We rent excavators and attachments to demolition and recycling sites, where hirers use them hard and maintain them little.
We want a hydraulic sorting grab that turns, for our machines of 10 to 16 t.

1. Machines pick it up like a bucket, on two 60 mm pins at 480 mm centres, with 280 mm clear between the ears. Some machines have other pins, so our yard must be able to change the mount.
2. Oil supply: 100 l/min at 350 bar to open and close, on M30 x 2 couplings; 25 l/min at 200 bar to turn, on M24 x 1.5. There is no electric supply.
3. Shells 800 mm wide, opening at least 1,600 mm between the edges. Soil falls through; pieces thicker than 50 mm stay.
4. 35 kN at each lip over the last half of closing, and shut within 1.5 s.
5. One shell often bites while the other hangs free: 70 kN on one lip must bend nothing.
6. It carries 700 kg, and keeps its grip if a hose bursts.
7. It turns endlessly both ways, at 8 rpm or more, and against 5 kN sideways at an open blade tip.
8. It takes a 20 kN sideways knock at the closed tips.
9. At most 1,100 kg with its mount, and 1,450 mm high standing on its open shells, for our racks.
10. It works in grit, rain and mud. Joints keep dirt out and take grease from an ordinary gun. Cutting edges are renewed on site with hand tools.
11. We take 150 a year, at no more than 14,000 euros each.

## Design

**What the jaws ask for**

The grip decides most of this grab. The blade tip lies 787 mm from its shell's hinge, so 35 kN there is 27.5 kNm per shell. The rack height limits how I can make it. An upright cylinder needs its closed length, nearly half a metre, above the hinges. Lying across the frame it needs only 206 mm between hinge line and top plate. Upright, the grab would pass 1,450 mm, so the cylinder lies down.

Next, one cylinder or two. Two share the force, but double the seals, rods and ports, and still need a link to keep the shells together. At 14,000 euros I take one. It pushes from the left main pin to a lever on the right shell, and a diagonal link pulls the left shell along. With the ears' arm at 140 mm, a lever of 134 mm makes both shells swing the same 72 degrees, a few degrees apart on the way. With its 64 mm eye the lever reaches 198 mm above the hinge line, under a plate at 206. There is hardly room for a longer one.

So the bore must give the force. 130 mm at 350 bar gives 465 kN. Shut, the ram's line passes 117 mm from the right hinge: 54 kNm. The link's line passes 100 mm from the right hinge and 134 mm from the left, so it carries 54 / 0.234 = 231 kN, and each lip gets 231 x 0.134 / 0.787 = 39 kN. A tenth lost in greased pins leaves 35. A 120 mm bore gives 34 kN before any friction, so it fails. At 100 l/min the 156 mm stroke takes 1.24 s.

The single-sided bite is worse than it looks. If only the left lip meets resistance, the link carries 54 / 0.100 = 540 kN and that lip sees 92 kN, not 70. I keep that in mind for the pins.

**Shells, link and hinges**

Each shell is a 10 mm rolled skin between 20 mm cheeks, stiffened by a 90 mm tube. A 15 mm wall saves about 18 kg a shell over solid bar. The skin has 21 slots 44 mm wide, cut in the flat before rolling. Skin, cheeks and blades are 450 HB wear steel. So are the supports, levers, ears and link bars, for strength: I estimate 360 to 530 MPa at their eyes with 70 kN on one lip, where S355 would yield.

The link is two 40 x 50 mm bars outside the levers and ears, which leaves the middle free for the cylinder's eyes. In a full grip they carry 231,000 / 4,000 = 58 MPa. Each is cut in one piece with its eyes, so no weld lies in the pull.

The main pins are 80 mm, of 42CrMo4, quenched, tempered and chromed. They turn with the shells, in hardened bushes in the frame's bosses. Every bushed bore has a lip seal at each end, and the grease nipples sit in the eyes and bosses, where a gun reaches them.

The cutting edge is a separate 25 mm blade on six M20 bolts, bevelled on both long edges, so it is turned before it is replaced. With new blades shut, the piston still has 8 mm to go, so worn blades can meet.

**Holding on when a hose goes**

A counterbalance valve on a hose would protect nothing beyond that hose. I weld its block to the barrel and pipe it in steel to both ports. The four jaw hoses and the swivel then lie upstream, and any of them may fail with the grip held. The valve relieves at 420 bar.

**Turning without end**

Endless turning needs a swivel for the jaw oil and a bearing that takes a tilting load. A knock of 20 kN at the closed tips is 20 kNm at the balls, which sit 1.0 m higher. I buy a four-point ball ring, 580 mm across, with internal teeth, so that the drive stays inside the housing. On the tighter circle the knock adds 4 x 20,000 / (24 x 420) = 7.9 kN to the worst of 24 M16 screws, against a preload of about 100 kN.

5 kN at the outer corner of an open blade is 5 kNm. A 250 cm3 orbital motor at 200 bar, through 5 to 1 and at 85%, gives 3.4 kNm. One is too weak; two give 6.8 kNm. A single motor of twice the size would do it, but puts the whole force on one tooth mesh. Two pinions opposite each other halve it and cancel their side thrust on the ring. Speed is 25,000 / 500 / 5 = 10 rpm before leakage. The ring's 60 teeth and the pinions' 12, of module 6, put the motors 144 mm off centre, where their flanges clear the swivel's by 2 mm.

The swivel's rotor stands in the middle. A block under it floats in a window of the frame's top plate, which turns it without loading its bearing. The motors have no brake: trapped oil holds the frame, and cross-port reliefs let it slip under a blow. That spares the gears, but it will not hold an exact angle.

**Plate, and the changeable mount**

At 150 a year, patterns for steel castings would burden every unit, so frame, housing and head are mainly S355 plate, cut, folded where useful, and welded. After welding, only the ring seats, pilots, swivel window, pin bores and the housing floor's tapped holes are machined. The two shells share cheeks, skins, tubes, supports and blades; only levers and ears, with their bushes and seals, differ.

The mount is a plate with two cheeks and two pins, on twelve M24 bolts. The hose inlets are on the housing's side walls, so changing it disturbs no oil line.

**Hoses and order of assembly**

Two jaw hoses swing round inside the housing to the swivel, and four thinner ones feed the motors. Two more run from the swivel's block to the cylinder. The cylinder swings only 4 degrees, so they hardly flex, but at a 100 mm bend radius they loop out of the frame's left end, 118 mm beyond the top plate. That is the most exposed spot on the grab. A guard bolted to the frame must cover these loops, as a torn one sprays oil at 350 bar; its clearance from the left shell is to be worked out.

The ring is bolted under the housing and the frame under the ring. The right shell, already joined to cylinder and link, is fed in from the right and gets its main pin from the rear. The left shell follows, then the lower pin. Motors and swivel go in from above; blades and head come last. The barrel is honed with its valve block and rod port already welded on, since that heat would distort a finished bore.

**Check against the brief**

- Pins: met for machines with a hitch that hooks onto them. They are welded in, so an arm without a hitch can't take the grab. Bolts must hold them instead, so that they draw out; the cheeks' stiffness is then to be worked out. Couplings and oil supply: met. Changeable mount: met.
- Shell width: 800 mm, or 824 over the tube ends. Opening: met, 1,793 mm between blade tips. Sifting: missed in part. The 44 mm slots hold back larger pieces, but between the closed cheeks each side stays open, about 660 mm wide, and pieces can fall out there. The cheeks must reach inward until they shut to within 50 mm of each other, and the added plate must fit in the 110 kg left under the mass limit.
- 35 kN over the last half: to be tested. It is met with pin friction of a tenth and no margin; dry pins will miss it. Wide open, each lip has only 25 kN before friction.
- Closing time: met, 1.24 s.
- 70 kN on one lip: to be tested. I estimate 475 MPa in the left main pin against a yield of 650, and the ram can put 92 kN on the left lip.
- 700 kg: small beside the grip forces. Whether light rubble heaps up to that weight is to be tested.
- Grip after a hose burst: met by the valve's position; to be proved on the first unit.
- Turning: met, 10 rpm and 6.8 kNm as calculated.
- Sideways knock: to be tested. The ring's screws bear it as calculated; its raceway, the shell hinges and the mount are still to be proved.
- Mass: reckoned at 932 kg, and about 990 kg when I add up the pieces. Met either way as drawn; to be weighed with the changes named here.
- Height: met, 1,291 mm.
- Sealing and greasing: provided for; seal life is to be tested. Edges renewed on site: met.
- Price: not costed. The single cylinder, plate construction, shared shell pieces, and bought ring and motors serve it.

Besides the bare hose loops, one hazard stays. The rod side has no relief, so closing against an uncoupled return raises it to 350 x 13,273 / 9,425 = 493 bar. The valve block must get a relief valve for it, set between the supply's 350 bar and the 400 its fittings bear, with a shielded outlet: a full stroke spills 156 x 9,425 mm3, or 1.5 litres. Both jaw lines must be coupled before use, and the hirer must be told so.

The model that follows has none of these four changes yet. I won't release it until all four are in.

design.py (build123d, millimetres) builds the pieces and their assembly, and ends with product, the parts list, where each made piece names the folder of its shop programs. Its other words: bodies: what moves as one, the first standing still; joins: how the copies of a body hold; joints: a tree, each at 0 in the pose drawn; stops: copies that meet at the end of a range; loops: pins that close a linkage; couples: gears, screws, belts and cables; cables: drawn only; order: each copy with the way it comes from, and how far; show: about six seconds of the product at work; stands: false if it is held, hung or bolted down; part_of: the larger machine; carries: the load of its use; yearly: how many are made in a year; spec: the ratings, loads, sizes and flows of such a product; drives: what moves each axis; tools: tool points with their payload. Part 1 of 3:

FILE: design.py
"""Rotating demolition and sorting grab for excavators of 10 to 16 t: 800 mm shells, one cylinder, four pins, two slewing motors."""

import math

from build123d import *
from build123d.topology import SkipClean


def polar(centre, radius, angle):
    return centre[0] + radius * math.cos(math.radians(angle)), centre[1] + radius * math.sin(math.radians(angle))


def heading(a, b):
    return math.degrees(math.atan2(b[1] - a[1], b[0] - a[0]))


# ---------------------------------------------------------------- sizes

FIT = 0.1  # running clearance, taken off the shaft
PIN_PLAY = 0.2  # pressing a bush closes its bore by 0.07, and the chrome takes 0.04
PRESS = 0.09  # interference of a pressed bush
ROOT = 0.2  # gap left all round for a weld where a piece passes through a plate
SQUEEZE = 1  # seals are drawn free, with their lips so far over size on the diameter
LEAD, EDGE = 1, 2  # lead-in chamfer of bores and shafts, and round the eyes that slide in between plates
COARSE = {6: 1, 8: 1.25, 10: 1.5, 12: 1.75, 16: 2, 20: 2.5, 24: 3}
G12, G34, PIPE_PITCH = 20.96, 26.44, 1.814  # ports G1/2 and G3/4, ISO 1179-1
G12_CORE, G34_CORE = 19, 24.5
STUD_L = {G12: 14, G34: 16}
PORT_THREAD = {d: length + 3 for d, length in STUD_L.items()}
PORT_DRILLED = PORT_THREAD[G34] + 3
NIPPLE_D, NIPPLE_PITCH, NIPPLE_SPOT, NIPPLE_SINK = 10, 1, 16, 2  # grease point M10 x 1, DIN 71412, on a spot face
NIPPLE_THREAD, NIPPLE_DRILLED, GREASE_WAY = 7, 10, 4

# Shell, as the right one lies open: x outward and y up from its hinge
HINGE_X, HINGE_Z = 294, 506
SHELL_W, CHEEK_T = 800, 20
BACK, BACK_R = (246, -184), 330  # the arc of the shell's back
LIP_ANGLE = 4.5
TUBE_D, TUBE_WALL, TUBE_OUT, TUBE_ANGLE = 90, 15, 12, 117
BLEND_D, BLEND_TOP = 118, 94
SKIN_T, SKIN_SUNK, SKIN_PANEL = 10, 10, 22
NOSE_R = SKIN_SUNK + SKIN_T + TUBE_D / 2
TUBE = polar(BACK, BACK_R - NOSE_R, TUBE_ANGLE)
CHIN, CHIN_R = (152, -7), 45
THROAT, THROAT_R = (231, -274), 226
CHEEK_FOOT = 42  # width of the cheek at the lip
LIP_TOP = polar(BACK, BACK_R, LIP_ANGLE)
LIP_L = (HINGE_Z + LIP_TOP[1]) / math.cos(math.radians(LIP_ANGLE))
TIP = polar(LIP_TOP, LIP_L, LIP_ANGLE - 90)
SWING = 90 + heading((0, 0), TIP) + math.degrees(math.asin(HINGE_X / math.hypot(*TIP)))  # until the blades meet
SKIN_W = SHELL_W - 2 * CHEEK_T
SKIN_R = BACK_R - SKIN_SUNK - SKIN_T / 2
SLOT_L, SLOT_W, SLOT_PITCH, SLOTS = 140, 44, 100, 7
SLOT_ROWS = (-67, 131, 329)  # along the skin from where the lip meets the arc
BLADE_W, BLADE_T, BLADE_BEVEL, BLADE_LAND = 185, 25, 35, 12
FIXED_FROM, FIXED_TO, FIXED_T = 55, 190, SKIN_SUNK + SKIN_T  # from the tip
FIXED_BEVEL, FIXED_LAND = 12, 8
BLADE_BOLTS, BLADE_PITCH, BLADE_HOLE = 6, 130, 22  # M20
BLADE_HEAD, BLADE_RECESS, BLADE_SUNK, BLADE_CONE = 47, 50, 7, 118  # each nut's cone sits in the floor of a recess
CONE_SLOPE = 1 / math.tan(math.radians(BLADE_CONE / 2))
WRAP_R = 66  # supports, ears and levers close round the tube
TAIL_ANGLE, TAIL_IN, TAIL_OUT = 102, 305, 324  # and run out on the skin
EYE_R = 55  # the supports' eyes round the main pins
ARM_R, UPPER_R = 58, 64  # ears and levers round the main pins, and the eyes round the upper pin
SUPPORT_Y, SUPPORT_T, SUPPORT_WAIST = 190, 30, 80
EYE_T, END_PLAY = 85, 1  # width of the cylinder's eyes, and the gap beside each eye
ARM_Y, ARM_T = EYE_T / 2 + END_PLAY, 40  # ears and levers
EAR_R, EAR_WAIST, LEVER_BACK = 53, 40, 230
EAR_BACK = 250  # from the ear's eye to the tube, behind the cheek
EAR_NIPPLE, LEVER_NIPPLE = 195, 72  # on the eyes' crowns
JIG_D, EAR_JIG, LEVER_JIG = 6.6, [(55, 20), (66, -58)], [(-55, 45), (55, 30)]  # holes for the boring and welding jigs
FLAG_T, FLAG_R, FLAG_TAB, FLAG_W, FLAG_WELD = 12, 46, 69, 44, 8
KEEPER_FROM, KEEPER_TO, KEEPER_LEG, KEEPER_PLAY = 49, 81, 12, 0.3  # tacked on round a flag

# Linkage, as x and z of the product
LEFT_PIN, RIGHT_PIN = (-HINGE_X, HINGE_Z), (HINGE_X, HINGE_Z)
LOWER_ARM, LOWER_ANGLE = 140, 238
UPPER_ANGLE = 144
LOWER_PIN = polar(LEFT_PIN, LOWER_ARM, LOWER_ANGLE)


def upper_arm():
    """The lever with which both shells swing through the same angle."""
    terms = []
    for swung in (0, SWING):
        lower = polar(LEFT_PIN, LOWER_ARM, LOWER_ANGLE + swung)
        span = math.dist(lower, RIGHT_PIN)
        terms.append((span**2, 2 * span * math.cos(math.radians(UPPER_ANGLE - swung - heading(lower, RIGHT_PIN)))))
    return (terms[0][0] - terms[1][0]) / (terms[1][1] - terms[0][1])


UPPER_ARM = upper_arm()
UPPER_PIN = polar(RIGHT_PIN, UPPER_ARM, UPPER_ANGLE)
LINK_L = math.dist(LOWER_PIN, UPPER_PIN)
RAM_L = math.dist(LEFT_PIN, UPPER_PIN)
STROKE = math.dist(LEFT_PIN, polar(RIGHT_PIN, UPPER_ARM, UPPER_ANGLE - SWING)) - RAM_L
EAR_EYE = polar((0, 0), LOWER_ARM, 180 - LOWER_ANGLE)
LEVER_EYE = polar((0, 0), UPPER_ARM, UPPER_ANGLE)

# Pins and bushes
PIN_D, JOURNAL_D, UPPER_D, LOWER_D, BUSH_WALL = 80, 60, 80, 65, 5  # a main pin steps down to a journal in the front support
BUSH_D, UPPER_BUSH_D, LOWER_BUSH_D = (d + 2 * BUSH_WALL for d in (PIN_D, UPPER_D, LOWER_D))
SEAL_T = 4  # a lip seal is pressed in after the bush, to the foot of the bore's lead-in
BUSH_SUNK = LEAD + SEAL_T
BUSH_GROOVE_W, BUSH_GROOVE = 6, 1
PIN_END, PIN_STEP = SUPPORT_Y + SUPPORT_T, END_PLAY / 2 - SUPPORT_Y
PIN_THREAD, PIN_PITCH, PIN_STUD, PIN_RELIEF, PIN_SPIGOT = 30, 2, 32, 4, 60
CENTRE_D, CENTRE_DEEP = 6, 3
DISC_H, CASTLE_AF, CASTLE_HEX, CASTLE_H, CASTLE_CROWN = 4.2, 46, 16, 24, 40
NUT_PIN_D, NUT_PIN_L = 6, 40
NUT_PIN_Y = PIN_END + DISC_H + CASTLE_HEX + NUT_PIN_D / 2 + 0.5
CROSS_PIN_D, CROSS_PIN_L, LOWER_CROSS_L = 10, 120, 100
CROSS_ANGLES = (30, 45)  # lower and upper, to the link's axis, clear of the eyes' flanks
LOWER_CROSS_OFF = 15  # off the pin's middle, past the caps' screws
CAP_D, CAP_T, CAP_RECESS, CAP_FLOOR, CAP_HOLE, CAP_THREAD, CAP_DRILLED = 72, 13, 36, 5, 13, 24, 30

# Link: two bars, each cut in one piece with its eyes, outside the ears and levers
LINK_Y, LINK_T, LINK_W, LINK_BLEND = ARM_Y + ARM_T + END_PLAY, 40, 50, 120
LINK_OUT, LINK_MID = LINK_Y + LINK_T, LINK_Y + LINK_T / 2
LOWER_EYE_R, UPPER_EYE_R = 54, 62
LINK_JIG = [(50, 0), (LINK_L - 58, 0)]  # holes for the boring jig, in the lee of the pins

# Cylinder, z from the left main pin
BORE, ROD_D, BARREL_D, PRESSURE = 130, 70, 155, 350
EYE_FOOT, EYE_FOOT_W = 62, 80
BASE_FACE, BASE_CONE, BASE_TOP, BASE_SPIGOT = 130, 74, 118, 4
BASE_FLAT, BASE_FLAT_L = 55, 39  # under the base, where the ears swing up
CUSHION_BORE, CUSHION_PLAY, CUSHION_L, CUSHION_FLOOR = 30, 0.2, 18, 80  # end damping: the last oil leaves through the spigot's play
CUSHION_D = CUSHION_BORE - CUSHION_PLAY
PISTON_Z, PISTON_L, PISTON_PLAY = BASE_TOP + BASE_SPIGOT, 54, 0.6  # only its guide rings touch the bore
PISTON_THREAD, PISTON_THREAD_L, PISTON_SEAT, FINE = 42, 36, 46, 2
SEAT_PLAY = 0.05  # the rod is ground where the piston sits, to keep the O-ring out of the gap
PISTON_SPANNER_D, PISTON_SPANNER_DEEP, PISTON_SPANNER_R = 12, 12, 45  # a pin spanner tightens it against the rod's shoulder
SEAL_W, WEAR_RING_W, WEAR_RING_T, PISTON_LAND = 8.1, 15, 2.5, 3  # grooves to ISO 7425-1 and ISO 10766
PISTON_GROOVE = (109, (PISTON_L - SEAL_W) / 2, SEAL_W)  # diameter, start and width
WEAR_GROOVES = [(BORE - 2 * WEAR_RING_T, z, WEAR_RING_W) for z in (PISTON_LAND, PISTON_L - PISTON_LAND - WEAR_RING_W)]
ROD_GROOVE = (41.2, 44, 4)
PISTON_LOCK_Z, PISTON_LOCK_SUNK = PISTON_LAND + WEAR_RING_W / 2, 28
GLAND_Z, GLAND_L, GLAND_FLANGE = 340, 78, 12  # with new blades shut the piston stands 8 short of the gland
GLAND_NOSE_D, GLAND_NOSE, GLAND_PILOT, GLAND_THREAD, GLAND_RELIEF = 118, 18, 36, 135, 4
GLAND_GROOVE, ROD_SEAL_GROOVE = (123.6, 21, 6.5), (85, 53, 11)
WIPER_D, WIPER_SUNK, WIPER_LIP = 80, 7, 3  # open seat, ISO 6195 B; the lip stands out of the gland
BACKUP_T, BACKUP_Z = 1.5, 26  # a back-up ring keeps the O-ring out of the gap
GUIDE_D, GUIDE_L, GLAND_BORE = 76, 48, 70.3
GUIDE_BORE = ROD_D + PRESS  # it closes to size when pressed in
SPANNER_D, SPANNER_DEEP, SPANNER_R = 10, 8, 60
BARREL_TOP = GLAND_Z + GLAND_L - GLAND_FLANGE
ENTRY_L, ENTRY_ANGLE, ENTRY_BLEND, ENTRY_LAND = 5, 20, 2, 1.5  # the seals' lead-in to the bore, ISO 3601-2, a land past the back-up ring
ENTRY_Z, ENTRY_D = GLAND_Z + BACKUP_Z + BACKUP_T + ENTRY_LAND, BORE + 2 * ENTRY_L * math.tan(math.radians(ENTRY_ANGLE))
BARREL_RELIEF = (GLAND_THREAD + 1, ENTRY_Z + ENTRY_L, GLAND_RELIEF)
GLAND_LOCK_Z = 390
ROD_END = RAM_L - EYE_FOOT
PORT_FLAT, BASE_TILT, ROD_TILT, OIL_WAY = 75, -5, 55, 16  # the ports lie so many degrees to the front of the top
PORT_L, PORT_W, PORT_H, PORT_AXIS, PORT_SET = 36, 36, 42, 27, 20  # the way through the wall is PORT_SET behind the port's face
BASE_PORT_Z, ROD_PORT_Z = 92, GLAND_Z + GLAND_NOSE / 2
SEAT_RUN_OUT = 6  # the base port's seat is open at the back, so that the port slides onto its pipe
PIPE_DRILLED, WAY_DRILLED = 19, 32

# Load-holding valve: its block is welded on the barrel and piped in steel to both ports; x up and y to the front
VALVE_FROM, VALVE_TO, VALVE_W, VALVE_TOP = 142, 214, 96, 124
PIPE_D, PIPE_BORE, PIPE_BEND, PIPE_ANGLE, SOCKET = 20, 15, 40, 60, 4
CAVITY = polar((0, 0), PORT_FLAT + PORT_AXIS, BASE_TILT)  # in line with the base port
GALLERY = (CAVITY[0], 24)  # from the opening port to the rod pipe
CARTRIDGE_D, CARTRIDGE_PITCH, CARTRIDGE_THREAD = 27, 1.5, 13
CAVITY_STEPS = [(CARTRIDGE_D - CARTRIDGE_PITCH, 24), (24, 46), (22, 56)]  # diameter and depth: pilot, line and load
CAVITY_LEAD_L, CAVITY_LEAD_ANGLE = 1, 30  # the cartridge's seals enter the line and load steps, which are reamed H7
CAVITY_LEAD = CAVITY_LEAD_L * math.tan(math.radians(CAVITY_LEAD_ANGLE))
CAVITY_MOUTHS = [(d, depth) for (_, depth), (d, _) in zip(CAVITY_STEPS, CAVITY_STEPS[1:])]
VALVE_PORTS, PILOT_WAY = [(-1, VALVE_TO - 38), (1, VALVE_TO - 20)], 4  # closing at the rear, opening at the front

# Frame
FRAME_TOP, TOP_T, PILOT_H = 712, 30, 2  # underside of the top plate
TOP_X, TOP_Y = 240, 232
SIDE_Y, SIDE_T = 148, 15
BOSS_R, BOSS_L, BOSS_LEAD, BOSS_NIPPLE = 60, 63, 3, 58
BOSS_Y = SUPPORT_Y - END_PLAY - BOSS_L
SIDE_FOOT = polar((HINGE_X, 0), BOSS_R, 82)  # where the slanting edge meets the boss
ACCESS_W, ACCESS_Z = 112, 604
BELLY_Z, BELLY_T, BELLY_X, BELLY_ANGLE, BELLY_R, BELLY_Y = 398, 12, 206, 24, 24, 183
BELLY_NOTCH_Y, BELLY_FROM, BELLY_TO = 143, -64, 170  # open for the link and the levers
BAR_W, BAR_T = 45, 15
GUSSET_T, GUSSET_FOOT = 20, 20
BADGE_W, BADGE_H, BADGE_T, BADGE_Z = 100, 62, 3, 535
KNEE = (BELLY_X, BELLY_Z + BELLY_T - HINGE_Z)
KNEE_OFF = math.radians(heading(KNEE, (HINGE_X, 0)) - BELLY_ANGLE)
KNEE_SPAN = math.dist(KNEE, (HINGE_X, 0))
BELLY_RISE = KNEE_SPAN * math.cos(KNEE_OFF) - math.sqrt(BOSS_R**2 - (KNEE_SPAN * math.sin(KNEE_OFF)) ** 2)  # from the knee to the boss
GUSSET_ANGLE = heading(SIDE_FOOT, (TOP_X, FRAME_TOP - HINGE_Z)) - 90
GUSSET_H = FRAME_TOP - HINGE_Z - BOSS_R

# Slewing ring and its drive
RING_Z = FRAME_TOP + TOP_T - PILOT_H
RING_D, RING_H, RING_LIFT, RACE_D, BALL_D, INNER_H = 580, 56, 15, 480, 22, 66
OUTER_CIRCLE, INNER_CIRCLE, RING_BOLTS, RING_HOLE, RING_PILOT = 536, 420, 24, 17.5, 392  # M16
RING_SINK_D, RING_SINK, FLOOR_THREAD, FLOOR_DRILLED = 26, 18, 20, 23  # the outer race's bolts end in blind holes, under the walls
INNER_ANGLES = (7, 21, 35, 62, 73, 84)  # in each quarter; the inner race is drilled to order, so that its screws flank the frame's sides
SCREW_SINK_D, SCREW_SINK, RING_THREAD = 32, 15, 24  # its holes are tapped only at the far end, so that the screws stretch over 55
GEAR_WAY_Z, GEAR_OUTLET_R, GEAR_OUTLET_D = -15, 184, 6  # grease for the teeth comes through the housing floor
INNER_SEAT, OUTER_SEAT, DRAIN_D, DRAIN_CIRCLE = 490, 590, 6.6, 530
RING_NIPPLE, RING_PLUG, RING_PLUG_D = -87, -71, 20
MODULE, RING_TEETH, PINION_TEETH, SHIFT, BACKLASH, RING_TIP_D = 6, 60, 12, 0.5, 0.3, 356
RATIO = RING_TEETH / PINION_TEETH
MOTOR_Y = MODULE * (RING_TEETH - PINION_TEETH) / 2
PINION_W, PINION_RECESS, PINION_SUNK = 50, 44, 11
SHAFT_COLLAR, SHAFT_NECK, SHAFT_L = 40, 37, 38
SPLINES, SPLINE_MODULE, SPLINE_ANGLE = 14, 25.4 / 12, 30  # motor shaft 1 1/4 in, ANSI B92.1, pitch 12/24, flat root, side fit
SHAFT_SPLINE, HUB_SPLINE = (3.29, 26.8, 31.75), (3.38, 27.6, 32.5)  # tooth or space on the pitch circle, minor and major diameter
SPLINE_BORE = HUB_SPLINE[1]
END_WASHER_D, END_WASHER_T = 42, 4
MOTOR_FLANGE, FLANGE_T, MOTOR_SPIGOT, SPIGOT_L, MOTOR_CIRCLE = 120, 16, 100, 8, 125  # four-bolt flange, ISO 3019-2
MOTOR_D, MOTOR_L, MOTOR_PORT_X, MOTOR_PORT_Y, MOTOR_PORT_Z = 102, 189, 30, 72, 136
DISPLACEMENT, SLEW_PRESSURE, SLEW_FLOW, JAW_FLOW = 250, 200, 25, 100  # cm3, bar, l/min

# Rotator housing, turned against the frame
YAW = -8
SEAT_Z = RING_Z + RING_LIFT + RING_H
FLOOR_T, FLOOR_X, FLOOR_Y = 32, 272, 292
FLOOR_Z = SEAT_Z - PILOT_H + FLOOR_T  # its upper face
WALL_H, WALL_T, WALL_X, WALL_Y = 216, 12, 255, 275
WALL_FOOT, WALL_HEAD = 285, 340
HAND_HOLE_D, HAND_HOLE_Y, HAND_HOLE_Z = 90, 100, 141
SCUPPER_D, SCUPPER_X = 24, 200  # rain runs out at the foot of the rear wall
RIM_T, RIM_X, RIM_Y, OPENING_X, OPENING_Y, OPENING_R = 25, 259, 345, 175, 248, 40
RIM_Z = FLOOR_Z + WALL_H
RIB_T, RIB_H, RIB_TOE = 15, 200, 10
DATA_W, DATA_T, DATA_X, DATA_Z, DATA_RIVETS, RIVET_D, RIVET_HOLE = 100, 1, -126, 96, 88, 3, 3.1
GUARD_W, GUARD_T, GUARD_Z, GUARD_R, GUARD_ANGLE = 108, 10, 5, 20, 55
GUARD_FRONT, GUARD_REAR, GUARD_LIPS = -228, 215, (46, 66)
BLOCK_W, BLOCK_OUT, BLOCK_PORT, BLOCK_TILT, BLOCK_WAY = 56, 60, 36, 22, 16
JAW_BLOCK, SLEW_BLOCK = (-170, 57), (0, 99)  # along the wall and above the floor

# Swivel, z from the housing floor
ROTOR_D, ROTOR_FOOT, ROTOR_WAY, ROTOR_WAY_Y = 70, -84, 16, 16
SWIVEL_D, SWIVEL_H, SWIVEL_FLANGE, SWIVEL_SPIGOT, SWIVEL_CIRCLE = 120, 130, 164, 110, 142
SWIVEL_PORTS, SWIVEL_FLAT, SWIVEL_SPOT = (42, 82), 56, 40
OIL_GROOVE_D, OIL_GROOVE_W, RAMP_D, RAMP_L = 60, 18, 67, 4  # ramps of 20 degrees let the grooves pass the seals
SWIVEL_SEALS, SWIVEL_SEAL_D, SWIVEL_SEAL_W = (22, 62, 102), 81, 4.2
BEARING_IN, BEARING_OUT, BEARING_W, BEARING_Z, BEARING_SHOULDER = 50, 80, 16, 110, 58  # 6010
BEARING_SEAT = BEARING_IN + 0.01  # k5
WEEP_D, WEEP_Z, WEEP_ANGLE = 3, BEARING_Z - 3, 90  # oil that passes the top seal runs out below the bearing
CLIP_GROOVE = (47, BEARING_Z + BEARING_W, 2.15)  # DIN 471
ROTOR_TOP = BEARING_Z + BEARING_W + 7
COVER_T, COVER_ROOM, COVER_ROOM_D, COVER_CIRCLE, COVER_THREAD, COVER_DRILLED = 12, 5, 72, 100, 16, 21
FEED_X, FEED_Y, FEED_H, FEED_CORNER, FEED_PORT_Z, FEED_SCREW_X, FEED_PLAY = 74, 84, 90, 4, 19, 24, 0.5  # the block floats in the frame top, which turns it
FEED_THREAD, FEED_DRILLED, FEED_SINK_D, FEED_SINK = 18, 24, 18, 14
RELIEF_D, RELIEF_DEEP = 70, 8  # room for a spanner under the frame top, over the block's hose nuts
FACE_RING, FACE_CORD, FACE_GROOVE_DEEP = 20, 2.5, 1.9

# Fittings, ISO 8434-1 heavy series, and hoses
S16, S20 = (24, 1.5, 12, 30), (30, 2, 16, 36)  # thread, pitch, bore, spanner size of the nut
STRAIGHT_L, INLET_L, TEE_H, TEE_L, NUT_GRIP, HOSE_END_L = 24, 28, 34, 32, 11, 48
SWEPT_H, SWEPT_L, SWEPT_R, SWEPT_D, SWEPT_BORE = 44, 85, 28, 20, 14  # the jaw hoses end in swept bends with swivel nuts
JAW_HOSE, SLEW_HOSE = 24, 18  # compact spiral hose DN16, ISO 18752, 420 bar, least radius 100; two-braid DN10, EN 857 2SC, 330 bar, least radius 90

HEAD_Z = RIM_Z + RIM_T
HEAD_T, HEAD_X = 30, 249
HEAD_GAP, HEAD_CHEEK_T, HEAD_EYE_R, HEAD_DIP = 280, 25, 58, 700
COUPLER_D, COUPLER_PITCH, COUPLER_TILT = 60, 480, -5.5
FRONT_COUPLER = (-240, 121)
REAR_COUPLER = polar(FRONT_COUPLER, COUPLER_PITCH, COUPLER_TILT)
HEAD_FRONT, HEAD_REAR, HEAD_BROW, HEAD_HEEL = -322, 332, 48, 12
COLLAR_D, COLLAR_T, COUPLER_OUT = 90, 12, 4
COLLAR_PREP = 9  # bevel that the weld to the pin fills
COUPLER_L = HEAD_GAP + 2 * (HEAD_CHEEK_T + COLLAR_T + COUPLER_OUT)
HEAD_BOLT_X, HEAD_BOLT_Y, HEAD_SIDE_Y, HEAD_HOLE = (105, 211), 310, 105, 26  # M24

# Patterns
HEAD_BOLTS = [(sx * x, sy * HEAD_BOLT_Y) for sy in (-1, 1) for sx in (-1, 1) for x in HEAD_BOLT_X]
HEAD_SCREWS = [(sx * HEAD_BOLT_X[1], sy * HEAD_SIDE_Y) for sx in (-1, 1) for sy in (-1, 1)]
OUTER_BOLTS = [polar((0, 0), OUTER_CIRCLE / 2, (k + 0.5) * 360 / RING_BOLTS) for k in range(RING_BOLTS)]
INNER_SCREWS = [polar((0, 0), INNER_CIRCLE / 2, half + side * angle) for half in (0, 180) for side in (-1, 1) for angle in INNER_ANGLES]
MOTORS = [(0, MOTOR_Y), (0, -MOTOR_Y)]
CORNERS = (45, 135, 225, 315)
MOTOR_SCREWS = [polar(m, MOTOR_CIRCLE / 2, a) for m in MOTORS for a in CORNERS]
SWIVEL_SCREWS = [polar((0, 0), SWIVEL_CIRCLE / 2, a) for a in CORNERS]
COVER_SCREWS = [polar((0, 0), COVER_CIRCLE / 2, a) for a in CORNERS]
DRAINS = [polar((0, 0), DRAIN_CIRCLE / 2, a) for a in CORNERS]
FEED_SCREWS = [(-FEED_SCREW_X, 0), (FEED_SCREW_X, 0)]
RELIEFS = [(0, side * (FEED_Y / 2 + INLET_L)) for side in (-1, 1)]
BLADE_HOLES = [(BLADE_W / 2, (k - (BLADE_BOLTS - 1) / 2) * BLADE_PITCH) for k in range(BLADE_BOLTS)]
SLOT_PLACES = [(k - (SLOTS - 1) / 2) * SLOT_PITCH for k in range(SLOTS)]
NOTCHES = [(s * (y + t / 2), t + 2 * ROOT) for s in (-1, 1) for y, t in ((ARM_Y, ARM_T), (SUPPORT_Y, SUPPORT_T))]
DATA_HOLES = [(sx * DATA_RIVETS / 2, sy * DATA_RIVETS / 2) for sx in (-1, 1) for sy in (-1, 1)]

UP, DOWN = (Align.CENTER, Align.CENTER, Align.MIN), (Align.CENTER, Align.CENTER, Align.MAX)


# ---------------------------------------------------------------- drawing aids


def outline(*bends):
    """A face bounded by arcs (x, y, r) and the tangents between them, anticlockwise: r = 0 is a corner, r < 0 a hollow."""
    runs = []
    for a, b in zip(bends, bends[1:] + bends[:1]):
        way = heading(a, b) + math.degrees(math.asin(max(-1, min(1, round((a[2] - b[2]) / math.dist(a[:2], b[:2]), 12)))))
        runs.append((polar(a, a[2], way - 90), polar(b, b[2], way - 90), polar((0, 0), 1, way)))
    with BuildSketch() as flat:
        with BuildLine():
            for bend, (_, start, way), (end, far, _) in zip(bends, runs[-1:] + runs, runs):
                if bend[2]:
                    TangentArc(start, end, tangent=way)
                if math.dist(end, far) > 1e-3:
                    Line(end, far)
        make_face()
    return flat.sketch


def hollow(a, b, radius):
    """The hollow arc that touches the bends a and b from outside."""
    span, first, second = math.dist(a[:2], b[:2]), a[2] + radius, b[2] + radius
    return *polar(a, first, heading(a, b) - math.degrees(math.acos((first**2 + span**2 - second**2) / (2 * first * span)))), -radius


def section(*points):
    """Half the section of a round piece, from its (diameter, z) corners."""
    with BuildSketch(Plane.XZ) as half:
        Polygon(*[(d / 2, z) for d, z in points], align=None)
    return half.sketch


def groove(floor, start, width, rim):
    revolve(section((floor, start), (rim, start), (rim, start + width), (floor, start + width)), Axis.Z, mode=Mode.SUBTRACT)


def blind(d, depth):
    Cylinder(d / 2, depth, align=DOWN, mode=Mode.SUBTRACT)


def oil_way(d, depth):
    """A drilled hole with its point."""
    blind(d, depth)
    with Locations((0, 0, -depth)):
        Cone(0, d / 2, d / 2 * math.tan(math.radians(20)), align=DOWN, mode=Mode.SUBTRACT)


def port(d, core, drilled):
    blind(d, PORT_THREAD[d])
    oil_way(core, drilled)


def tapped(d, depth, drilled):
    blind(d, depth)
    blind(d - COARSE[d], drilled)


def mouths(d, length):
    """A bore from z = 0 to length, with a lead-in at both ends."""
    return [(d + 2 * LEAD, 0), (d, LEAD), (d, length - LEAD), (d + 2 * LEAD, length)]


def pin_bore(d, length):
    add(Solid.revolve(section((0, 0), *mouths(d, length), (0, length)).face(), 360, Axis.Z), mode=Mode.SUBTRACT)


def grease_point(reach, spot=True):
    blind(NIPPLE_D, NIPPLE_THREAD)
    blind(NIPPLE_D - NIPPLE_PITCH, NIPPLE_DRILLED)
    blind(GREASE_WAY, reach)
    if spot:
        Cylinder(NIPPLE_SPOT / 2, 2 * NIPPLE_SINK, align=UP, mode=Mode.SUBTRACT)


def edge_lead_in(plate):
    """Chamfers the outline of both faces."""
    faces = plate.faces().sort_by(Axis.Z)
    chamfer(faces[0].edges() + faces[-1].edges(), EDGE)


def radial(radius, angle, z):
    """A plane on a round piece that looks outward."""
    return Plane((*polar((0, 0), radius, angle), z), x_dir=(0, 0, 1), z_dir=(*polar((0, 0), 1, angle), 0))


def hexagon(across, start, height):
    with BuildPart() as body:
        with BuildSketch(Plane.XY.offset(start)):
            RegularPolygon(across / 2, 6, major_radius=False)
        extrude(amount=height)
        edge, wide = 0.06 * across, 1.17 * across
        revolve(section((0, start), (0.96 * across, start), (wide, start + edge), (wide, start + height - edge), (0.96 * across, start + height), (0, start + height)), Axis.Z, mode=Mode.INTERSECT)
    return body.part


def involute_flank(teeth, thickness, start, tip, module=MODULE, angle=20):
    """Points of a flank between two radii, as radius and degrees from the middle of the tooth."""
    pitch, pressure = module * teeth / 2, math.radians(angle)
    base = pitch * math.cos(pressure)
    start = max(start, base + 0.1)
    rolls = [math.tan(math.acos(base / start)) * (1 - k / 5) + math.tan(math.acos(base / tip)) * k / 5 for k in range(6)]
    return [(base * math.hypot(1, t), math.degrees(thickness / (2 * pitch) + math.tan(pressure) - pressure - t + math.atan(t))) for t in rolls]


def involute_teeth(teeth, thickness, root, tip, *form):
    """Teeth of the given thickness on the pitch circle, between the root and tip radii; the first lies on +x."""
    flank = involute_flank(teeth, thickness, root, tip, *form)
    start = flank[0][0]
    foot = flank[0][1] + math.degrees(0.5 * (start - root) / root)
    with BuildSketch() as wheel:
        with BuildLine():
            for k in range(teeth):
                mid, step = 360 * k / teeth, 360 / teeth
                rise, fall = ([polar((0, 0), r, mid + side * half) for r, half in flank] for side in (-1, 1))
                Spline(rise)
                ThreePointArc(rise[-1], polar((0, 0), tip, mid), fall[-1])
                Spline(fall)
                ThreePointArc(polar((0, 0), root, mid + foot), polar((0, 0), root, mid + step / 2), polar((0, 0), root, mid + step - foot))
                if start > root + 0.01:
                    for side, end in ((-1, rise[0]), (1, fall[0])):
                        TangentArc(polar((0, 0), root, mid + side * foot), end, tangent=polar((0, 0), 1, mid + side * (foot - 60)))
        make_face()
    return wheel.sketch


# ---------------------------------------------------------------- shells

HINGE_EYE, ARM_EYE, WRAP = (0, 0, EYE_R), (0, 0, ARM_R), (*TUBE, WRAP_R)
TAIL = ((*polar(BACK, TAIL_IN, TAIL_ANGLE), 0), (*polar(BACK, TAIL_OUT, TAIL_ANGLE), 0))


def make_shell_cheek():
    heel = polar(TIP, FIXED_FROM, LIP_ANGLE + 90)
    toe = polar(heel, CHEEK_FOOT, LIP_ANGLE + 180)
    with BuildPart() as cheek:
        extrude(outline((*heel, 0), (*BACK, BACK_R), (*TUBE, NOSE_R), (*CHIN, CHIN_R), (*THROAT, -THROAT_R), (*toe, 0)), CHEEK_T)
        with Locations(TUBE):
            Hole(TUBE_D / 2 + ROOT)
    return cheek.part


def make_shell_tube():
    with BuildPart() as tube:
        Cylinder(TUBE_D / 2, SHELL_W + 2 * TUBE_OUT)
        Hole(TUBE_D / 2 - TUBE_WALL)
    return tube.part


BLEND_H = TUBE_OUT - LEAD
BLEND_BORE, BLEND_OUTSIDE = TUBE_D + 2 * ROOT, [(BLEND_D, 0), (BLEND_D, LEAD), (BLEND_TOP, BLEND_H)]


def make_tube_collar():
    with BuildPart() as collar:
        revolve(section((BLEND_BORE, 0), *BLEND_OUTSIDE, (BLEND_BORE, BLEND_H)), Axis.Z)
    return collar.part


def on_skin(along, across):
    """A plane in the middle of the skin's thickness that looks outward, with x up along the skin."""
    angle = LIP_ANGLE + math.degrees(max(along, 0) / SKIN_R)
    at = polar(polar(BACK, SKIN_R, angle), min(along, 0), angle + 90)
    return Plane((*at, across), x_dir=(*polar((0, 0), 1, angle + 90), 0), z_dir=(*polar((0, 0), 1, angle), 0))


def skin_band(start, end, thickness):
    """The skin's section between two distances along it."""
    faces = [[tuple(on_skin(along, 0).offset(side * thickness / 2).origin)[:2] for along in (start, max(start, 0), (max(start, 0) + end) / 2, end)] for side in (-1, 1)]
    with BuildSketch() as band:
        with BuildLine():
            for first, bend, middle, last in faces:
                if start < 0:
                    Line(first, bend)
                ThreePointArc(bend, middle, last)
            Line(faces[0][0], faces[1][0])
            Line(faces[0][3], faces[1][3])
        make_face()
    return band.sketch


SKIN_FROM, SKIN_TO = FIXED_TO - LIP_L, math.radians(TUBE_ANGLE - LIP_ANGLE) * SKIN_R
NOTCH_FROM = math.radians(TAIL_ANGLE - LIP_ANGLE) * SKIN_R - ROOT


def make_shell_skin():
    reach = (SLOT_L - SLOT_W) / 2
    joints = [SKIN_FROM, *range(SLOT_ROWS[1] % SKIN_PANEL, int(SKIN_TO) - SKIN_T, SKIN_PANEL), SKIN_TO]
    with SkipClean(), BuildPart() as skin:
        for start, end in zip(joints, joints[1:]):
            extrude(Pos(0, 0, -SKIN_W / 2) * skin_band(start, end, SKIN_T), SKIN_W, dir=(0, 0, 1))
        for across, width in NOTCHES:
            extrude(Pos(0, 0, across) * skin_band(NOTCH_FROM, SKIN_TO + SKIN_T, 2 * SKIN_T), width / 2, both=True, mode=Mode.SUBTRACT)
        for row in SLOT_ROWS:
            with BuildPart(mode=Mode.PRIVATE) as slot:
                if row < 0:
                    with Locations(on_skin(row, 0)):
                        Box(2 * reach, SLOT_W, 3 * SKIN_T)
                else:
                    extrude(skin_band(row - reach, row + reach, 3 * SKIN_T), SLOT_W / 2, both=True)
                with Locations(*[on_skin(row + side * SLOT_L / 2, 0).location * Pos(-side * SLOT_W / 2, 0) for side in (-1, 1)]):
                    Cylinder(SLOT_W / 2, 4 * SKIN_T)
            with Locations(*[(0, 0, across) for across in SLOT_PLACES]):
                add(slot.part, mode=Mode.SUBTRACT)
    return skin.part


FIXED_SECTION = [(FIXED_FROM, 0), (FIXED_FROM, -FIXED_LAND), (FIXED_FROM + FIXED_BEVEL, -FIXED_T), (FIXED_TO, -FIXED_T), (FIXED_TO, 0)]
WEAR_SECTION = [(0, 0), (BLADE_W, 0), (BLADE_W, BLADE_LAND), (BLADE_W - BLADE_BEVEL, BLADE_T), (BLADE_BEVEL, BLADE_T), (0, BLADE_LAND)]


def make_fixed_blade():
    with BuildPart() as blade:
        with BuildSketch(Plane.XZ):
            Polygon(*FIXED_SECTION, align=None)
        extrude(amount=SKIN_W / 2, both=True)
        with Locations(*[Location((x, y, -FIXED_T), (180, 0, 0)) for x, y in BLADE_HOLES]):
            CounterSinkHole(BLADE_HOLE / 2, BLADE_HEAD / 2, counter_sink_angle=90)
    return blade.part


def make_wear_blade():
    """Bevelled on both edges, so that it can be turned."""
    with BuildPart() as blade:
        with BuildSketch(Plane.XZ):
            Polygon(*WEAR_SECTION, align=None)
        extrude(amount=SHELL_W / 2, both=True)
        with Locations(*[(x, y, BLADE_T - BLADE_SUNK) for x, y in BLADE_HOLES]):
            Cylinder(BLADE_RECESS / 2, BLADE_SUNK, align=UP, mode=Mode.SUBTRACT)
            CounterSinkHole(BLADE_HOLE / 2, BLADE_RECESS / 2, counter_sink_angle=BLADE_CONE)
    return blade.part


def support(bore):
    with BuildPart() as plate:
        extrude(outline(HINGE_EYE, hollow(HINGE_EYE, WRAP, SUPPORT_WAIST), WRAP, *TAIL, WRAP, hollow(WRAP, HINGE_EYE, SUPPORT_WAIST)), SUPPORT_T)
        with Locations(TUBE):
            Hole(TUBE_D / 2 + ROOT)
        pin_bore(bore, SUPPORT_T)
    return plate.part


def make_hinge_support():
    return support(PIN_D)


def make_front_support():
    return support(JOURNAL_D)


EAR_GREASE = Pos(*EAR_EYE) * radial(EAR_R, EAR_NIPPLE, ARM_T / 2).location
LEVER_GREASE = Pos(*LEVER_EYE) * radial(UPPER_R, LEVER_NIPPLE, ARM_T / 2).location


def make_ear():
    eye = (*EAR_EYE, EAR_R)
    with BuildPart() as ear:
        extrude(outline(ARM_EYE, hollow(ARM_EYE, eye, EAR_WAIST), eye, hollow(eye, WRAP, EAR_BACK), WRAP, *TAIL, WRAP, hollow(WRAP, ARM_EYE, SUPPORT_WAIST)), ARM_T)
        with Locations(TUBE):
            Hole(TUBE_D / 2 + ROOT)
        pin_bore(PIN_D, ARM_T)
        with Locations(EAR_EYE):
            pin_bore(LOWER_BUSH_D, ARM_T)
        with Locations(EAR_GREASE):
            grease_point(EAR_R, spot=False)
        with Locations(*EAR_JIG):
            Hole(JIG_D / 2)
    return ear.part


def make_lever():
    eye = (*LEVER_EYE, UPPER_R)
    with BuildPart() as lever:
        extrude(outline(eye, ARM_EYE, hollow(ARM_EYE, WRAP, SUPPORT_WAIST), WRAP, *TAIL, WRAP, hollow(WRAP, eye, LEVER_BACK)), ARM_T)
        with Locations(TUBE):
            Hole(TUBE_D / 2 + ROOT)
        pin_bore(PIN_D, ARM_T)
        with Locations(LEVER_EYE):
            pin_bore(UPPER_BUSH_D, ARM_T)
        with Locations(LEVER_GREASE):
            grease_point(UPPER_R, spot=False)
        with Locations(*LEVER_JIG):
            Hole(JIG_D / 2)
    return lever.part


def make_keeper():
    half = FLAG_W / 2 + KEEPER_PLAY
    with BuildPart() as keeper:
        with BuildSketch() as flat:
            with Locations((KEEPER_FROM, 0)):
                Rectangle(KEEPER_TO - KEEPER_FROM, 2 * (half + KEEPER_LEG), align=(Align.MIN, Align.CENTER))
                fillet(flat.vertices(), KEEPER_LEG / 3)
                Rectangle(FLAG_TAB + 1 - KEEPER_FROM, 2 * half, align=(Align.MIN, Align.CENTER), mode=Mode.SUBTRACT)
        extrude(amount=FLAG_T)
    return keeper.part


# ---------------------------------------------------------------- pins, bushes, link


def shaft(d, start, end, lead=LEAD):
    return [(d - 2 * lead, start), (d, start + lead), (d, end - lead), (d - 2 * lead, end)]


PIN_TIP, PIN_NECK, PIN_SHOULDER, PIN_HEAD = -PIN_END - PIN_STUD, PIN_THREAD - 1.5 * PIN_PITCH, LEAD - PIN_END, PIN_END + FLAG_T + FLAG_WELD
PIN_STUD_SIDE = [(PIN_NECK, PIN_TIP), (PIN_THREAD, PIN_TIP + 1.5), (PIN_THREAD, PIN_SHOULDER)]
PIN_JOURNAL = [*shaft(JOURNAL_D - PIN_PLAY, PIN_SHOULDER, PIN_STEP)[:2], (JOURNAL_D - PIN_PLAY, PIN_STEP)]
PIN_BODY = shaft(PIN_D - PIN_PLAY, PIN_STEP, PIN_END)
PIN_FLAG_SIDE = [(PIN_SPIGOT, PIN_END), (PIN_SPIGOT, PIN_HEAD - LEAD), (PIN_SPIGOT - 2 * LEAD, PIN_HEAD)]


def make_main_pin():
    """The threaded end lies towards -z, the spigot for the flag towards +z."""
    with BuildPart() as pin:
        revolve(section((0, PIN_TIP), *PIN_STUD_SIDE, *PIN_JOURNAL, *PIN_BODY, *PIN_FLAG_SIDE, (0, PIN_HEAD)), Axis.Z)
        groove(PIN_NECK, PIN_SHOULDER - PIN_RELIEF, PIN_RELIEF, PIN_D)
        with Locations(radial(0, 0, -NUT_PIN_Y)):
            Cylinder(NUT_PIN_D / 2, PIN_D, mode=Mode.SUBTRACT)
        with Locations((0, 0, PIN_HEAD), Location((0, 0, PIN_TIP), (180, 0, 0))):
            oil_way(CENTRE_D, CENTRE_DEEP)
    return pin.part


def make_pin_flag():
    with BuildPart() as flag:
        with BuildSketch() as flat:
            Rectangle(FLAG_TAB, FLAG_W, align=(Align.MIN, Align.CENTER))
            Circle(FLAG_R)
            fillet(flat.vertices().filter_by(lambda v: abs(v.Y) > 1), FLAG_T / 2)
            Circle(PIN_SPIGOT / 2 + ROOT, mode=Mode.SUBTRACT)
        extrude(amount=FLAG_T)
    return flag.part


def cross_way(off, z):
    """The line of a cross pin, along x."""
    return Pos(0, off) * radial(0, 0, z).location


def link_pin(d, off):
    """It is cross pinned in both bars of the link, and turns in greased bushes only."""
    with BuildPart() as pin:
        revolve(section((0, -LINK_OUT), *shaft(d - PIN_PLAY, -LINK_OUT, LINK_OUT), (0, LINK_OUT)), Axis.Z)
        with Locations(*[cross_way(off, side * LINK_MID) for side in (-1, 1)]):
            Cylinder(CROSS_PIN_D / 2, 2 * d, mode=Mode.SUBTRACT)
    return pin.part


def make_upper_pin():
    return link_pin(UPPER_D, 0)


def make_lower_pin():
    with BuildPart() as pin:
        add(link_pin(LOWER_D, LOWER_CROSS_OFF))
        with Locations((0, 0, LINK_OUT), Location((0, 0, -LINK_OUT), (180, 0, 0))):
            tapped(12, CAP_THREAD, CAP_DRILLED)
    return pin.part


CAP_OUTSIDE = [(CAP_D, 0), (CAP_D, CAP_T - 3), (CAP_D - 6, CAP_T)]
CAP_INSIDE = [(CAP_RECESS + 2 * LEAD, CAP_T), (CAP_RECESS, CAP_T - LEAD), (CAP_RECESS, CAP_FLOOR), (CAP_HOLE, CAP_FLOOR)]


def make_end_cap():
    with BuildPart() as cap:
        revolve(section((CAP_HOLE, 0), *CAP_OUTSIDE, *CAP_INSIDE), Axis.Z)
    return cap.part


def bush_bore(bore, half):
    return [(bore + LEAD, half), (bore, half - LEAD / 2), (bore, LEAD / 2 - half), (bore + LEAD, -half)]


def bush(bore, seat):
    """It fills a seat of this length but for the two seals. Grease comes round the outer groove and through two holes into the inner one."""
    outside, half = bore + 2 * BUSH_WALL + PRESS, seat / 2 - BUSH_SUNK
    with BuildPart() as sleeve:
        revolve(section(*shaft(outside, -half, half), *bush_bore(bore, half)), Axis.Z)
        groove(outside - PRESS - 2 * BUSH_GROOVE, -BUSH_GROOVE_W / 2, BUSH_GROOVE_W, 2 * outside)
        groove(bore + 2 * BUSH_GROOVE, -BUSH_GROOVE_W / 2, BUSH_GROOVE_W, bore / 2)
        with Locations(radial(0, 90, 0)):
            Cylinder(GREASE_WAY / 2, 2 * outside, mode=Mode.SUBTRACT)
    return sleeve.part


def make_main_bush():
    return bush(PIN_D, BOSS_L)


def make_rod_bush():
    """The base eye takes the same."""
    return bush(UPPER_D, EYE_T)


def make_lever_bush():
    return bush(UPPER_D, ARM_T)


def make_ear_bush():
    return bush(LOWER_D, ARM_T)


LINK_BORES = [((0, 0), LOWER_D, LOWER_EYE_R), ((LINK_L, 0), UPPER_D, UPPER_EYE_R)]
LINK_PINS = [Pos(*at) * Rot(0, 0, angle) for (at, _, _), angle in zip(LINK_BORES, CROSS_ANGLES)]
LINK_CROSS_WAYS = [pin * cross_way(off, LINK_T / 2) for pin, off in zip(LINK_PINS, (LOWER_CROSS_OFF, 0))]


def link_outline():
    """x runs from the lower pin to the upper one."""
    off = LINK_W / 2 + LINK_BLEND
    first, last = (x + way * math.sqrt((radius + LINK_BLEND) ** 2 - off**2) for ((x, _), _, radius), way in zip(LINK_BORES, (1, -1)))
    return outline((0, 0, LOWER_EYE_R), (first, -off, -LINK_BLEND), (last, -off, -LINK_BLEND), (LINK_L, 0, UPPER_EYE_R), (last, off, -LINK_BLEND), (first, off, -LINK_BLEND))


def make_link_bar():
    with BuildPart() as bar:
        extrude(link_outline(), LINK_T)
        edge_lead_in(bar)
        for at, d, _ in LINK_BORES:
            with Locations(at):
                pin_bore(d, LINK_T)
        with Locations(*LINK_CROSS_WAYS):
            Cylinder(CROSS_PIN_D / 2, 2 * (UPPER_EYE_R + CROSS_PIN_D), mode=Mode.SUBTRACT)
        with Locations(*LINK_JIG):
            Hole(JIG_D / 2)
    return bar.part


# ---------------------------------------------------------------- cylinder


def eye_outline(foot=EYE_FOOT):
    return outline((0, 0, UPPER_R), (-EYE_FOOT, EYE_FOOT_W / 2, 0), *[(-foot, side * EYE_FOOT_W / 2, 0) for side in (1, -1) if foot > EYE_FOOT], (-EYE_FOOT, -EYE_FOOT_W / 2, 0))


def eye(bore):
    """Its flat foot lies towards -x and its grease point towards +x."""
    with BuildPart() as block:
        extrude(eye_outline(), EYE_T)
        edge_lead_in(block)
        pin_bore(bore, EYE_T)
        with Locations(radial(UPPER_R - NIPPLE_SINK, 0, EYE_T / 2)):
            grease_point(UPPER_R)
    return block.part


def make_base_eye():
    return eye(BUSH_D)


def make_rod_eye():
    return eye(UPPER_BUSH_D)


def port_seat(angle, way_z, middle_z, reach, run_out=0):
    """The flat for a cylinder port, and the oil way under it."""
    with Locations(radial(PORT_FLAT, angle, middle_z - run_out / 2)):
        Box(PORT_L + 2 + run_out, BORE, PORT_H, align=UP, mode=Mode.SUBTRACT)
    with Locations(radial(PORT_FLAT, angle, way_z)):
        blind(OIL_WAY, reach)


BASE_OUTSIDE = [(BASE_FACE, EYE_FOOT), (BARREL_D, BASE_CONE), (BARREL_D, BASE_TOP), (BORE - FIT, BASE_TOP), (BORE - FIT, PISTON_Z - LEAD), (BORE - FIT - 2 * LEAD, PISTON_Z)]
BASE_INSIDE = [(CUSHION_BORE + 2 * LEAD, PISTON_Z), (CUSHION_BORE, PISTON_Z - LEAD), (CUSHION_BORE, CUSHION_FLOOR)]
BASE_PORT_MID, ROD_PORT_MID = BASE_PORT_Z + PORT_SET - PORT_L / 2, ROD_PORT_Z - PORT_SET + PORT_L / 2


def make_cylinder_base():
    with BuildPart() as base:
        revolve(section((0, EYE_FOOT), *BASE_OUTSIDE, *BASE_INSIDE, (0, CUSHION_FLOOR)), Axis.Z)
        port_seat(0, BASE_PORT_Z, BASE_PORT_MID, PORT_FLAT, SEAT_RUN_OUT)
        with Locations(radial(BASE_FLAT, 180, EYE_FOOT)):
            Box(2 * BASE_FLAT_L, BARREL_D, BARREL_D, align=UP, mode=Mode.SUBTRACT)
    return base.part


BARREL_INSIDE = [(GLAND_THREAD + LEAD, BARREL_TOP), (GLAND_THREAD, BARREL_TOP - LEAD / 2), (GLAND_THREAD, BARREL_RELIEF[1]),
                 (ENTRY_D, BARREL_RELIEF[1]), (BORE, ENTRY_Z), (BORE, BASE_TOP + LEAD / 2), (BORE + LEAD, BASE_TOP)]
BARREL_PREP = 10  # chamfer for the weld to the base
BARREL_OUTSIDE = [(BARREL_D - 2 * BARREL_PREP, BASE_TOP), (BARREL_D, BASE_TOP + BARREL_PREP), (BARREL_D, BARREL_TOP)]

def make_barrel():
    """The piston goes in at the threaded end; its seal crosses the rod port, whose inner edge is chamfered for it"""
    with BuildPart() as barrel:
        revolve(section(*BARREL_OUTSIDE, *BARREL_INSIDE), Axis.Z)
        fillet(barrel.edges().filter_by(GeomType.CIRCLE).sort_by_distance((0, 0, ENTRY_Z))[0], ENTRY_BLEND)
        groove(*BARREL_RELIEF, BORE)
        port_seat(0, ROD_PORT_Z, ROD_PORT_MID, PORT_FLAT / 2)
        with Locations(radial(BORE / 2, 0, ROD_PORT_Z)):
            Cone(OIL_WAY / 2 + 2 * LEAD, OIL_WAY / 2, 2 * LEAD, mode=Mode.SUBTRACT)
        with Locations(radial(BARREL_D / 2, -90, GLAND_LOCK_Z)):
            blind(6, BARREL_D / 4)
    return barrel.part


SOCKET_D = PIPE_D + 2 * ROOT


def pipe_socket(depth):
    blind(SOCKET_D, SOCKET)
    oil_way(PIPE_BORE, depth)


def make_cylinder_port():
    """It stands on z = 0 with the oil way at the origin; the socket for its pipe looks along +x."""
    with BuildPart() as block:
        with Locations((PORT_SET - PORT_L / 2, 0, 0)):
            Box(PORT_L, PORT_W, PORT_H, align=UP)
        with Locations(radial(PORT_SET, 0, PORT_AXIS)):
            pipe_socket(PIPE_DRILLED)
        with Locations(Rotation(180, 0, 0)):
            oil_way(OIL_WAY, WAY_DRILLED)
    return block.part


VALVE_FACES = [Plane((CAVITY[0], side * VALVE_W / 2, z), x_dir=(0, 0, -1), z_dir=(0, side, 0)).location for side, z in VALVE_PORTS]
VALVE_WAYS = [(PIPE_BORE, VALVE_W / 2 + CAVITY[1] - PIPE_BORE / 2), (PILOT_WAY, VALVE_W / 2 - CAVITY[1] - CAVITY_STEPS[1][0] / 2)]  # from each port to the cavity
GALLERY_L, BASE_WAY_L = VALVE_TO - VALVE_PORTS[1][1] + PIPE_BORE / 2, VALVE_TO - VALVE_FROM - CAVITY_STEPS[-1][1]


def make_valve_block():
    """Closing oil passes the cartridge to the base pipe; opening oil goes on to the rod pipe, and pilots the cartridge open."""
    with BuildPart() as block:
        with BuildSketch(Plane.XY.offset(VALVE_FROM)):
            with Locations((VALVE_TOP, 0)):
                Rectangle(VALVE_TOP - BARREL_D / 4, VALVE_W, align=(Align.MAX, Align.CENTER))
            Circle(BARREL_D / 2, mode=Mode.SUBTRACT)
        extrude(amount=VALVE_TO - VALVE_FROM)
        with Locations((*CAVITY, VALVE_TO)):
            blind(CARTRIDGE_D, CARTRIDGE_THREAD + 2 * CARTRIDGE_PITCH)
            for d, depth in CAVITY_STEPS:
                blind(d, depth)
            for d, depth in CAVITY_MOUTHS:
                with Locations((0, 0, -depth)):
                    Cone(d / 2, d / 2 + CAVITY_LEAD, CAVITY_LEAD_L, align=DOWN, mode=Mode.SUBTRACT)
        with Locations(Location((*CAVITY, VALVE_FROM), (180, 0, 0))):
            pipe_socket(BASE_WAY_L)
        with Locations((*GALLERY, VALVE_TO)):
            pipe_socket(GALLERY_L)
        for face, way in zip(VALVE_FACES, VALVE_WAYS):
            with Locations(face):
                port(G34, G34_CORE, PORT_DRILLED)
                oil_way(*way)
    return block.part


BASE_PIPE_Z, ROD_PIPE_Z, ROD_SOCKET = BASE_PORT_Z + PORT_SET - SOCKET, VALVE_TO - SOCKET, polar((0, 0), PORT_FLAT + PORT_AXIS, ROD_TILT)
BASE_PIPE_L, ROD_PIPE_L, ROD_PIPE_SET = VALVE_FROM + SOCKET - BASE_PIPE_Z, ROD_PORT_Z - PORT_SET + SOCKET - ROD_PIPE_Z, math.dist(GALLERY, ROD_SOCKET)
ROD_PIPE_END = (ROD_PIPE_L - ROD_PIPE_SET / math.tan(math.radians(PIPE_ANGLE))) / 2  # from each end to the corner of its bend


def pipe(d, bore, radius, *corners):
    """A tube that starts along z at the origin, bent at its (x, z) corners."""
    with BuildPart() as tube:
        with BuildLine(Plane.XZ):
            FilletPolyline((0, 0), *corners, radius=radius)
        with BuildSketch():
            Circle(d / 2)
            Circle(bore / 2, mode=Mode.SUBTRACT)
        sweep()
    return tube.part


def make_base_pipe():
    with BuildPart() as tube:
        Cylinder(PIPE_D / 2, BASE_PIPE_L, align=UP)
        Hole(PIPE_BORE / 2)
    return tube.part


def make_rod_pipe():
    return pipe(PIPE_D, PIPE_BORE, PIPE_BEND, (0, ROD_PIPE_END), (ROD_PIPE_SET, ROD_PIPE_L - ROD_PIPE_END), (ROD_PIPE_SET, ROD_PIPE_L))


ROD_RELIEF, ROD_SEAT_Z = (PISTON_THREAD - 1.5 * FINE, PISTON_THREAD_L, 1.5 * FINE), PISTON_THREAD_L + 1.5 * FINE
ROD_TAIL = [(CUSHION_D - 2, -CUSHION_L), (CUSHION_D, 4 - CUSHION_L), (CUSHION_D, 0), (PISTON_THREAD - 3, 0), (PISTON_THREAD, 1.5),
            (PISTON_THREAD, ROD_SEAT_Z), (PISTON_SEAT - SEAT_PLAY - LEAD, ROD_SEAT_Z), (PISTON_SEAT - SEAT_PLAY, ROD_SEAT_Z + LEAD),
            (PISTON_SEAT - SEAT_PLAY, PISTON_L), (ROD_D - FIT - 4, PISTON_L), (ROD_D - FIT, PISTON_L + 6)]
ROD_L = ROD_END - PISTON_Z


def make_piston_rod():
    """z from the piston's back. The eye is friction welded to the whole of its square end."""
    with BuildPart() as rod:
        revolve(section((0, -CUSHION_L), *ROD_TAIL, (ROD_D - FIT, ROD_L), (0, ROD_L)), Axis.Z)
        groove(*ROD_RELIEF, ROD_D)
        groove(*ROD_GROOVE, ROD_D)
    return rod.part


PISTON_INSIDE = [(PISTON_SEAT + 2 * LEAD, PISTON_L), (PISTON_SEAT, PISTON_L - 2), (PISTON_SEAT, PISTON_THREAD_L), (PISTON_THREAD, PISTON_THREAD_L), (PISTON_THREAD, 0)]
PISTON_SPANNER_HOLES = [(0, -PISTON_SPANNER_R), (0, PISTON_SPANNER_R)]


def make_piston():
    with BuildPart() as piston:
        revolve(section(*shaft(BORE - PISTON_PLAY, 0, PISTON_L), *PISTON_INSIDE), Axis.Z)
        for sizes in (PISTON_GROOVE, *WEAR_GROOVES):
            groove(*sizes, BARREL_D)
        with Locations(radial(BORE / 2, 0, PISTON_LOCK_Z)):
            blind(9, PISTON_LOCK_SUNK)
            blind(8, BORE / 2)
        with Locations(*[Location((x, y, 0), (180, 0, 0)) for x, y in PISTON_SPANNER_HOLES]):
            blind(PISTON_SPANNER_D, PISTON_SPANNER_DEEP)
    return piston.part


GLAND_SHOULDER = GLAND_L - GLAND_FLANGE
GLAND_NECK = (GLAND_THREAD - 1.5 * FINE, GLAND_SHOULDER - GLAND_RELIEF, GLAND_RELIEF)
GLAND_OUTSIDE = [(GLAND_NOSE_D, 0), (GLAND_NOSE_D, GLAND_NOSE - 3), (BORE - FIT - 2 * LEAD, GLAND_NOSE - 3), (BORE - FIT, GLAND_NOSE), (BORE - FIT, GLAND_PILOT), (GLAND_THREAD - 3, GLAND_PILOT),
                 (GLAND_THREAD, GLAND_PILOT + 1.5), (GLAND_THREAD, GLAND_SHOULDER), (BARREL_D, GLAND_SHOULDER), (BARREL_D, GLAND_L - 2), (BARREL_D - 4, GLAND_L)]
WIPER_Z = GLAND_L - WIPER_SUNK
WIPER_SEAT = [(WIPER_D + LEAD, GLAND_L), (WIPER_D, GLAND_L - LEAD), (WIPER_D, WIPER_Z), (GLAND_BORE, WIPER_Z)]
GLAND_INSIDE = [(GLAND_BORE, GUIDE_L), (GUIDE_D, GUIDE_L), (GUIDE_D, LEAD), (GUIDE_D + 2 * LEAD, 0)]
SPANNER_HOLES = [(-SPANNER_R, 0), (SPANNER_R, 0)]


def make_gland():
    with BuildPart() as gland:
        revolve(section(*GLAND_OUTSIDE, *WIPER_SEAT, *GLAND_INSIDE), Axis.Z)
        groove(*GLAND_GROOVE, BARREL_D)
        groove(*GLAND_NECK, BARREL_D)
        groove(*ROD_SEAL_GROOVE, ROD_D)
        with Locations(*[(x, y, GLAND_L) for x, y in SPANNER_HOLES]):
            blind(SPANNER_D, SPANNER_DEEP)
    return gland.part


GUIDE_OUTSIDE = [(GUIDE_D + PRESS, 0), (GUIDE_D + PRESS, GUIDE_L - LEAD), (GUIDE_D + PRESS - LEAD, GUIDE_L)]
GUIDE_INSIDE = [(GUIDE_BORE, GUIDE_L), (GUIDE_BORE, LEAD / 2), (GUIDE_BORE + LEAD, 0)]


def make_guide_bush():
    with BuildPart() as guide:
        revolve(section(*GUIDE_OUTSIDE, *GUIDE_INSIDE), Axis.Z)
    return guide.part


# ---------------------------------------------------------------- frame


def feed_window():
    with BuildSketch() as flat:
        RectangleRounded(FEED_X + 2 * FEED_PLAY, FEED_Y + 2 * FEED_PLAY, 2 * FEED_CORNER)
    return flat.sketch


def make_frame_top():
    with BuildPart() as top:
        Box(2 * TOP_X, 2 * TOP_Y, TOP_T, align=UP)
        groove(RING_PILOT - FIT, TOP_T - PILOT_H, PILOT_H, INNER_SEAT)
        with Locations(*DRAINS):
            Hole(DRAIN_D / 2)
        extrude(feed_window(), TOP_T, mode=Mode.SUBTRACT)
        with Locations(*RELIEFS):
            Cylinder(RELIEF_D / 2, RELIEF_DEEP, align=UP, mode=Mode.SUBTRACT)
        with Locations(*[Location((x, y, 0), (180, 0, 0)) for x, y in INNER_SCREWS]):
            CounterBoreHole(RING_HOLE / 2, SCREW_SINK_D / 2, SCREW_SINK)
    return top.part


def belly_knee(radius):
    """A bend of the belly, with the inner one's centre."""
    return BELLY_X - BELLY_R * math.tan(math.radians(BELLY_ANGLE / 2)), KNEE[1] + BELLY_R, radius


def make_frame_side():
    """x across the frame and y up, from the middle of the hinge line."""
    half = [belly_knee(BELLY_R), (*polar(KNEE, BELLY_RISE, BELLY_ANGLE), 0), (*SIDE_FOOT, 0), (TOP_X, FRAME_TOP - HINGE_Z, 0)]
    with BuildPart() as side:
        with BuildSketch():
            add(outline(*half, *[(-x, y, r) for x, y, r in half[::-1]]))
            with Locations((-HINGE_X, 0), (HINGE_X, 0)):
                Circle(BOSS_R + ROOT, mode=Mode.SUBTRACT)
            with Locations((0, FRAME_TOP - HINGE_Z)):
                SlotOverall(2 * (FRAME_TOP - ACCESS_Z), ACCESS_W, rotation=90, mode=Mode.SUBTRACT)
        extrude(amount=SIDE_T)
    return side.part
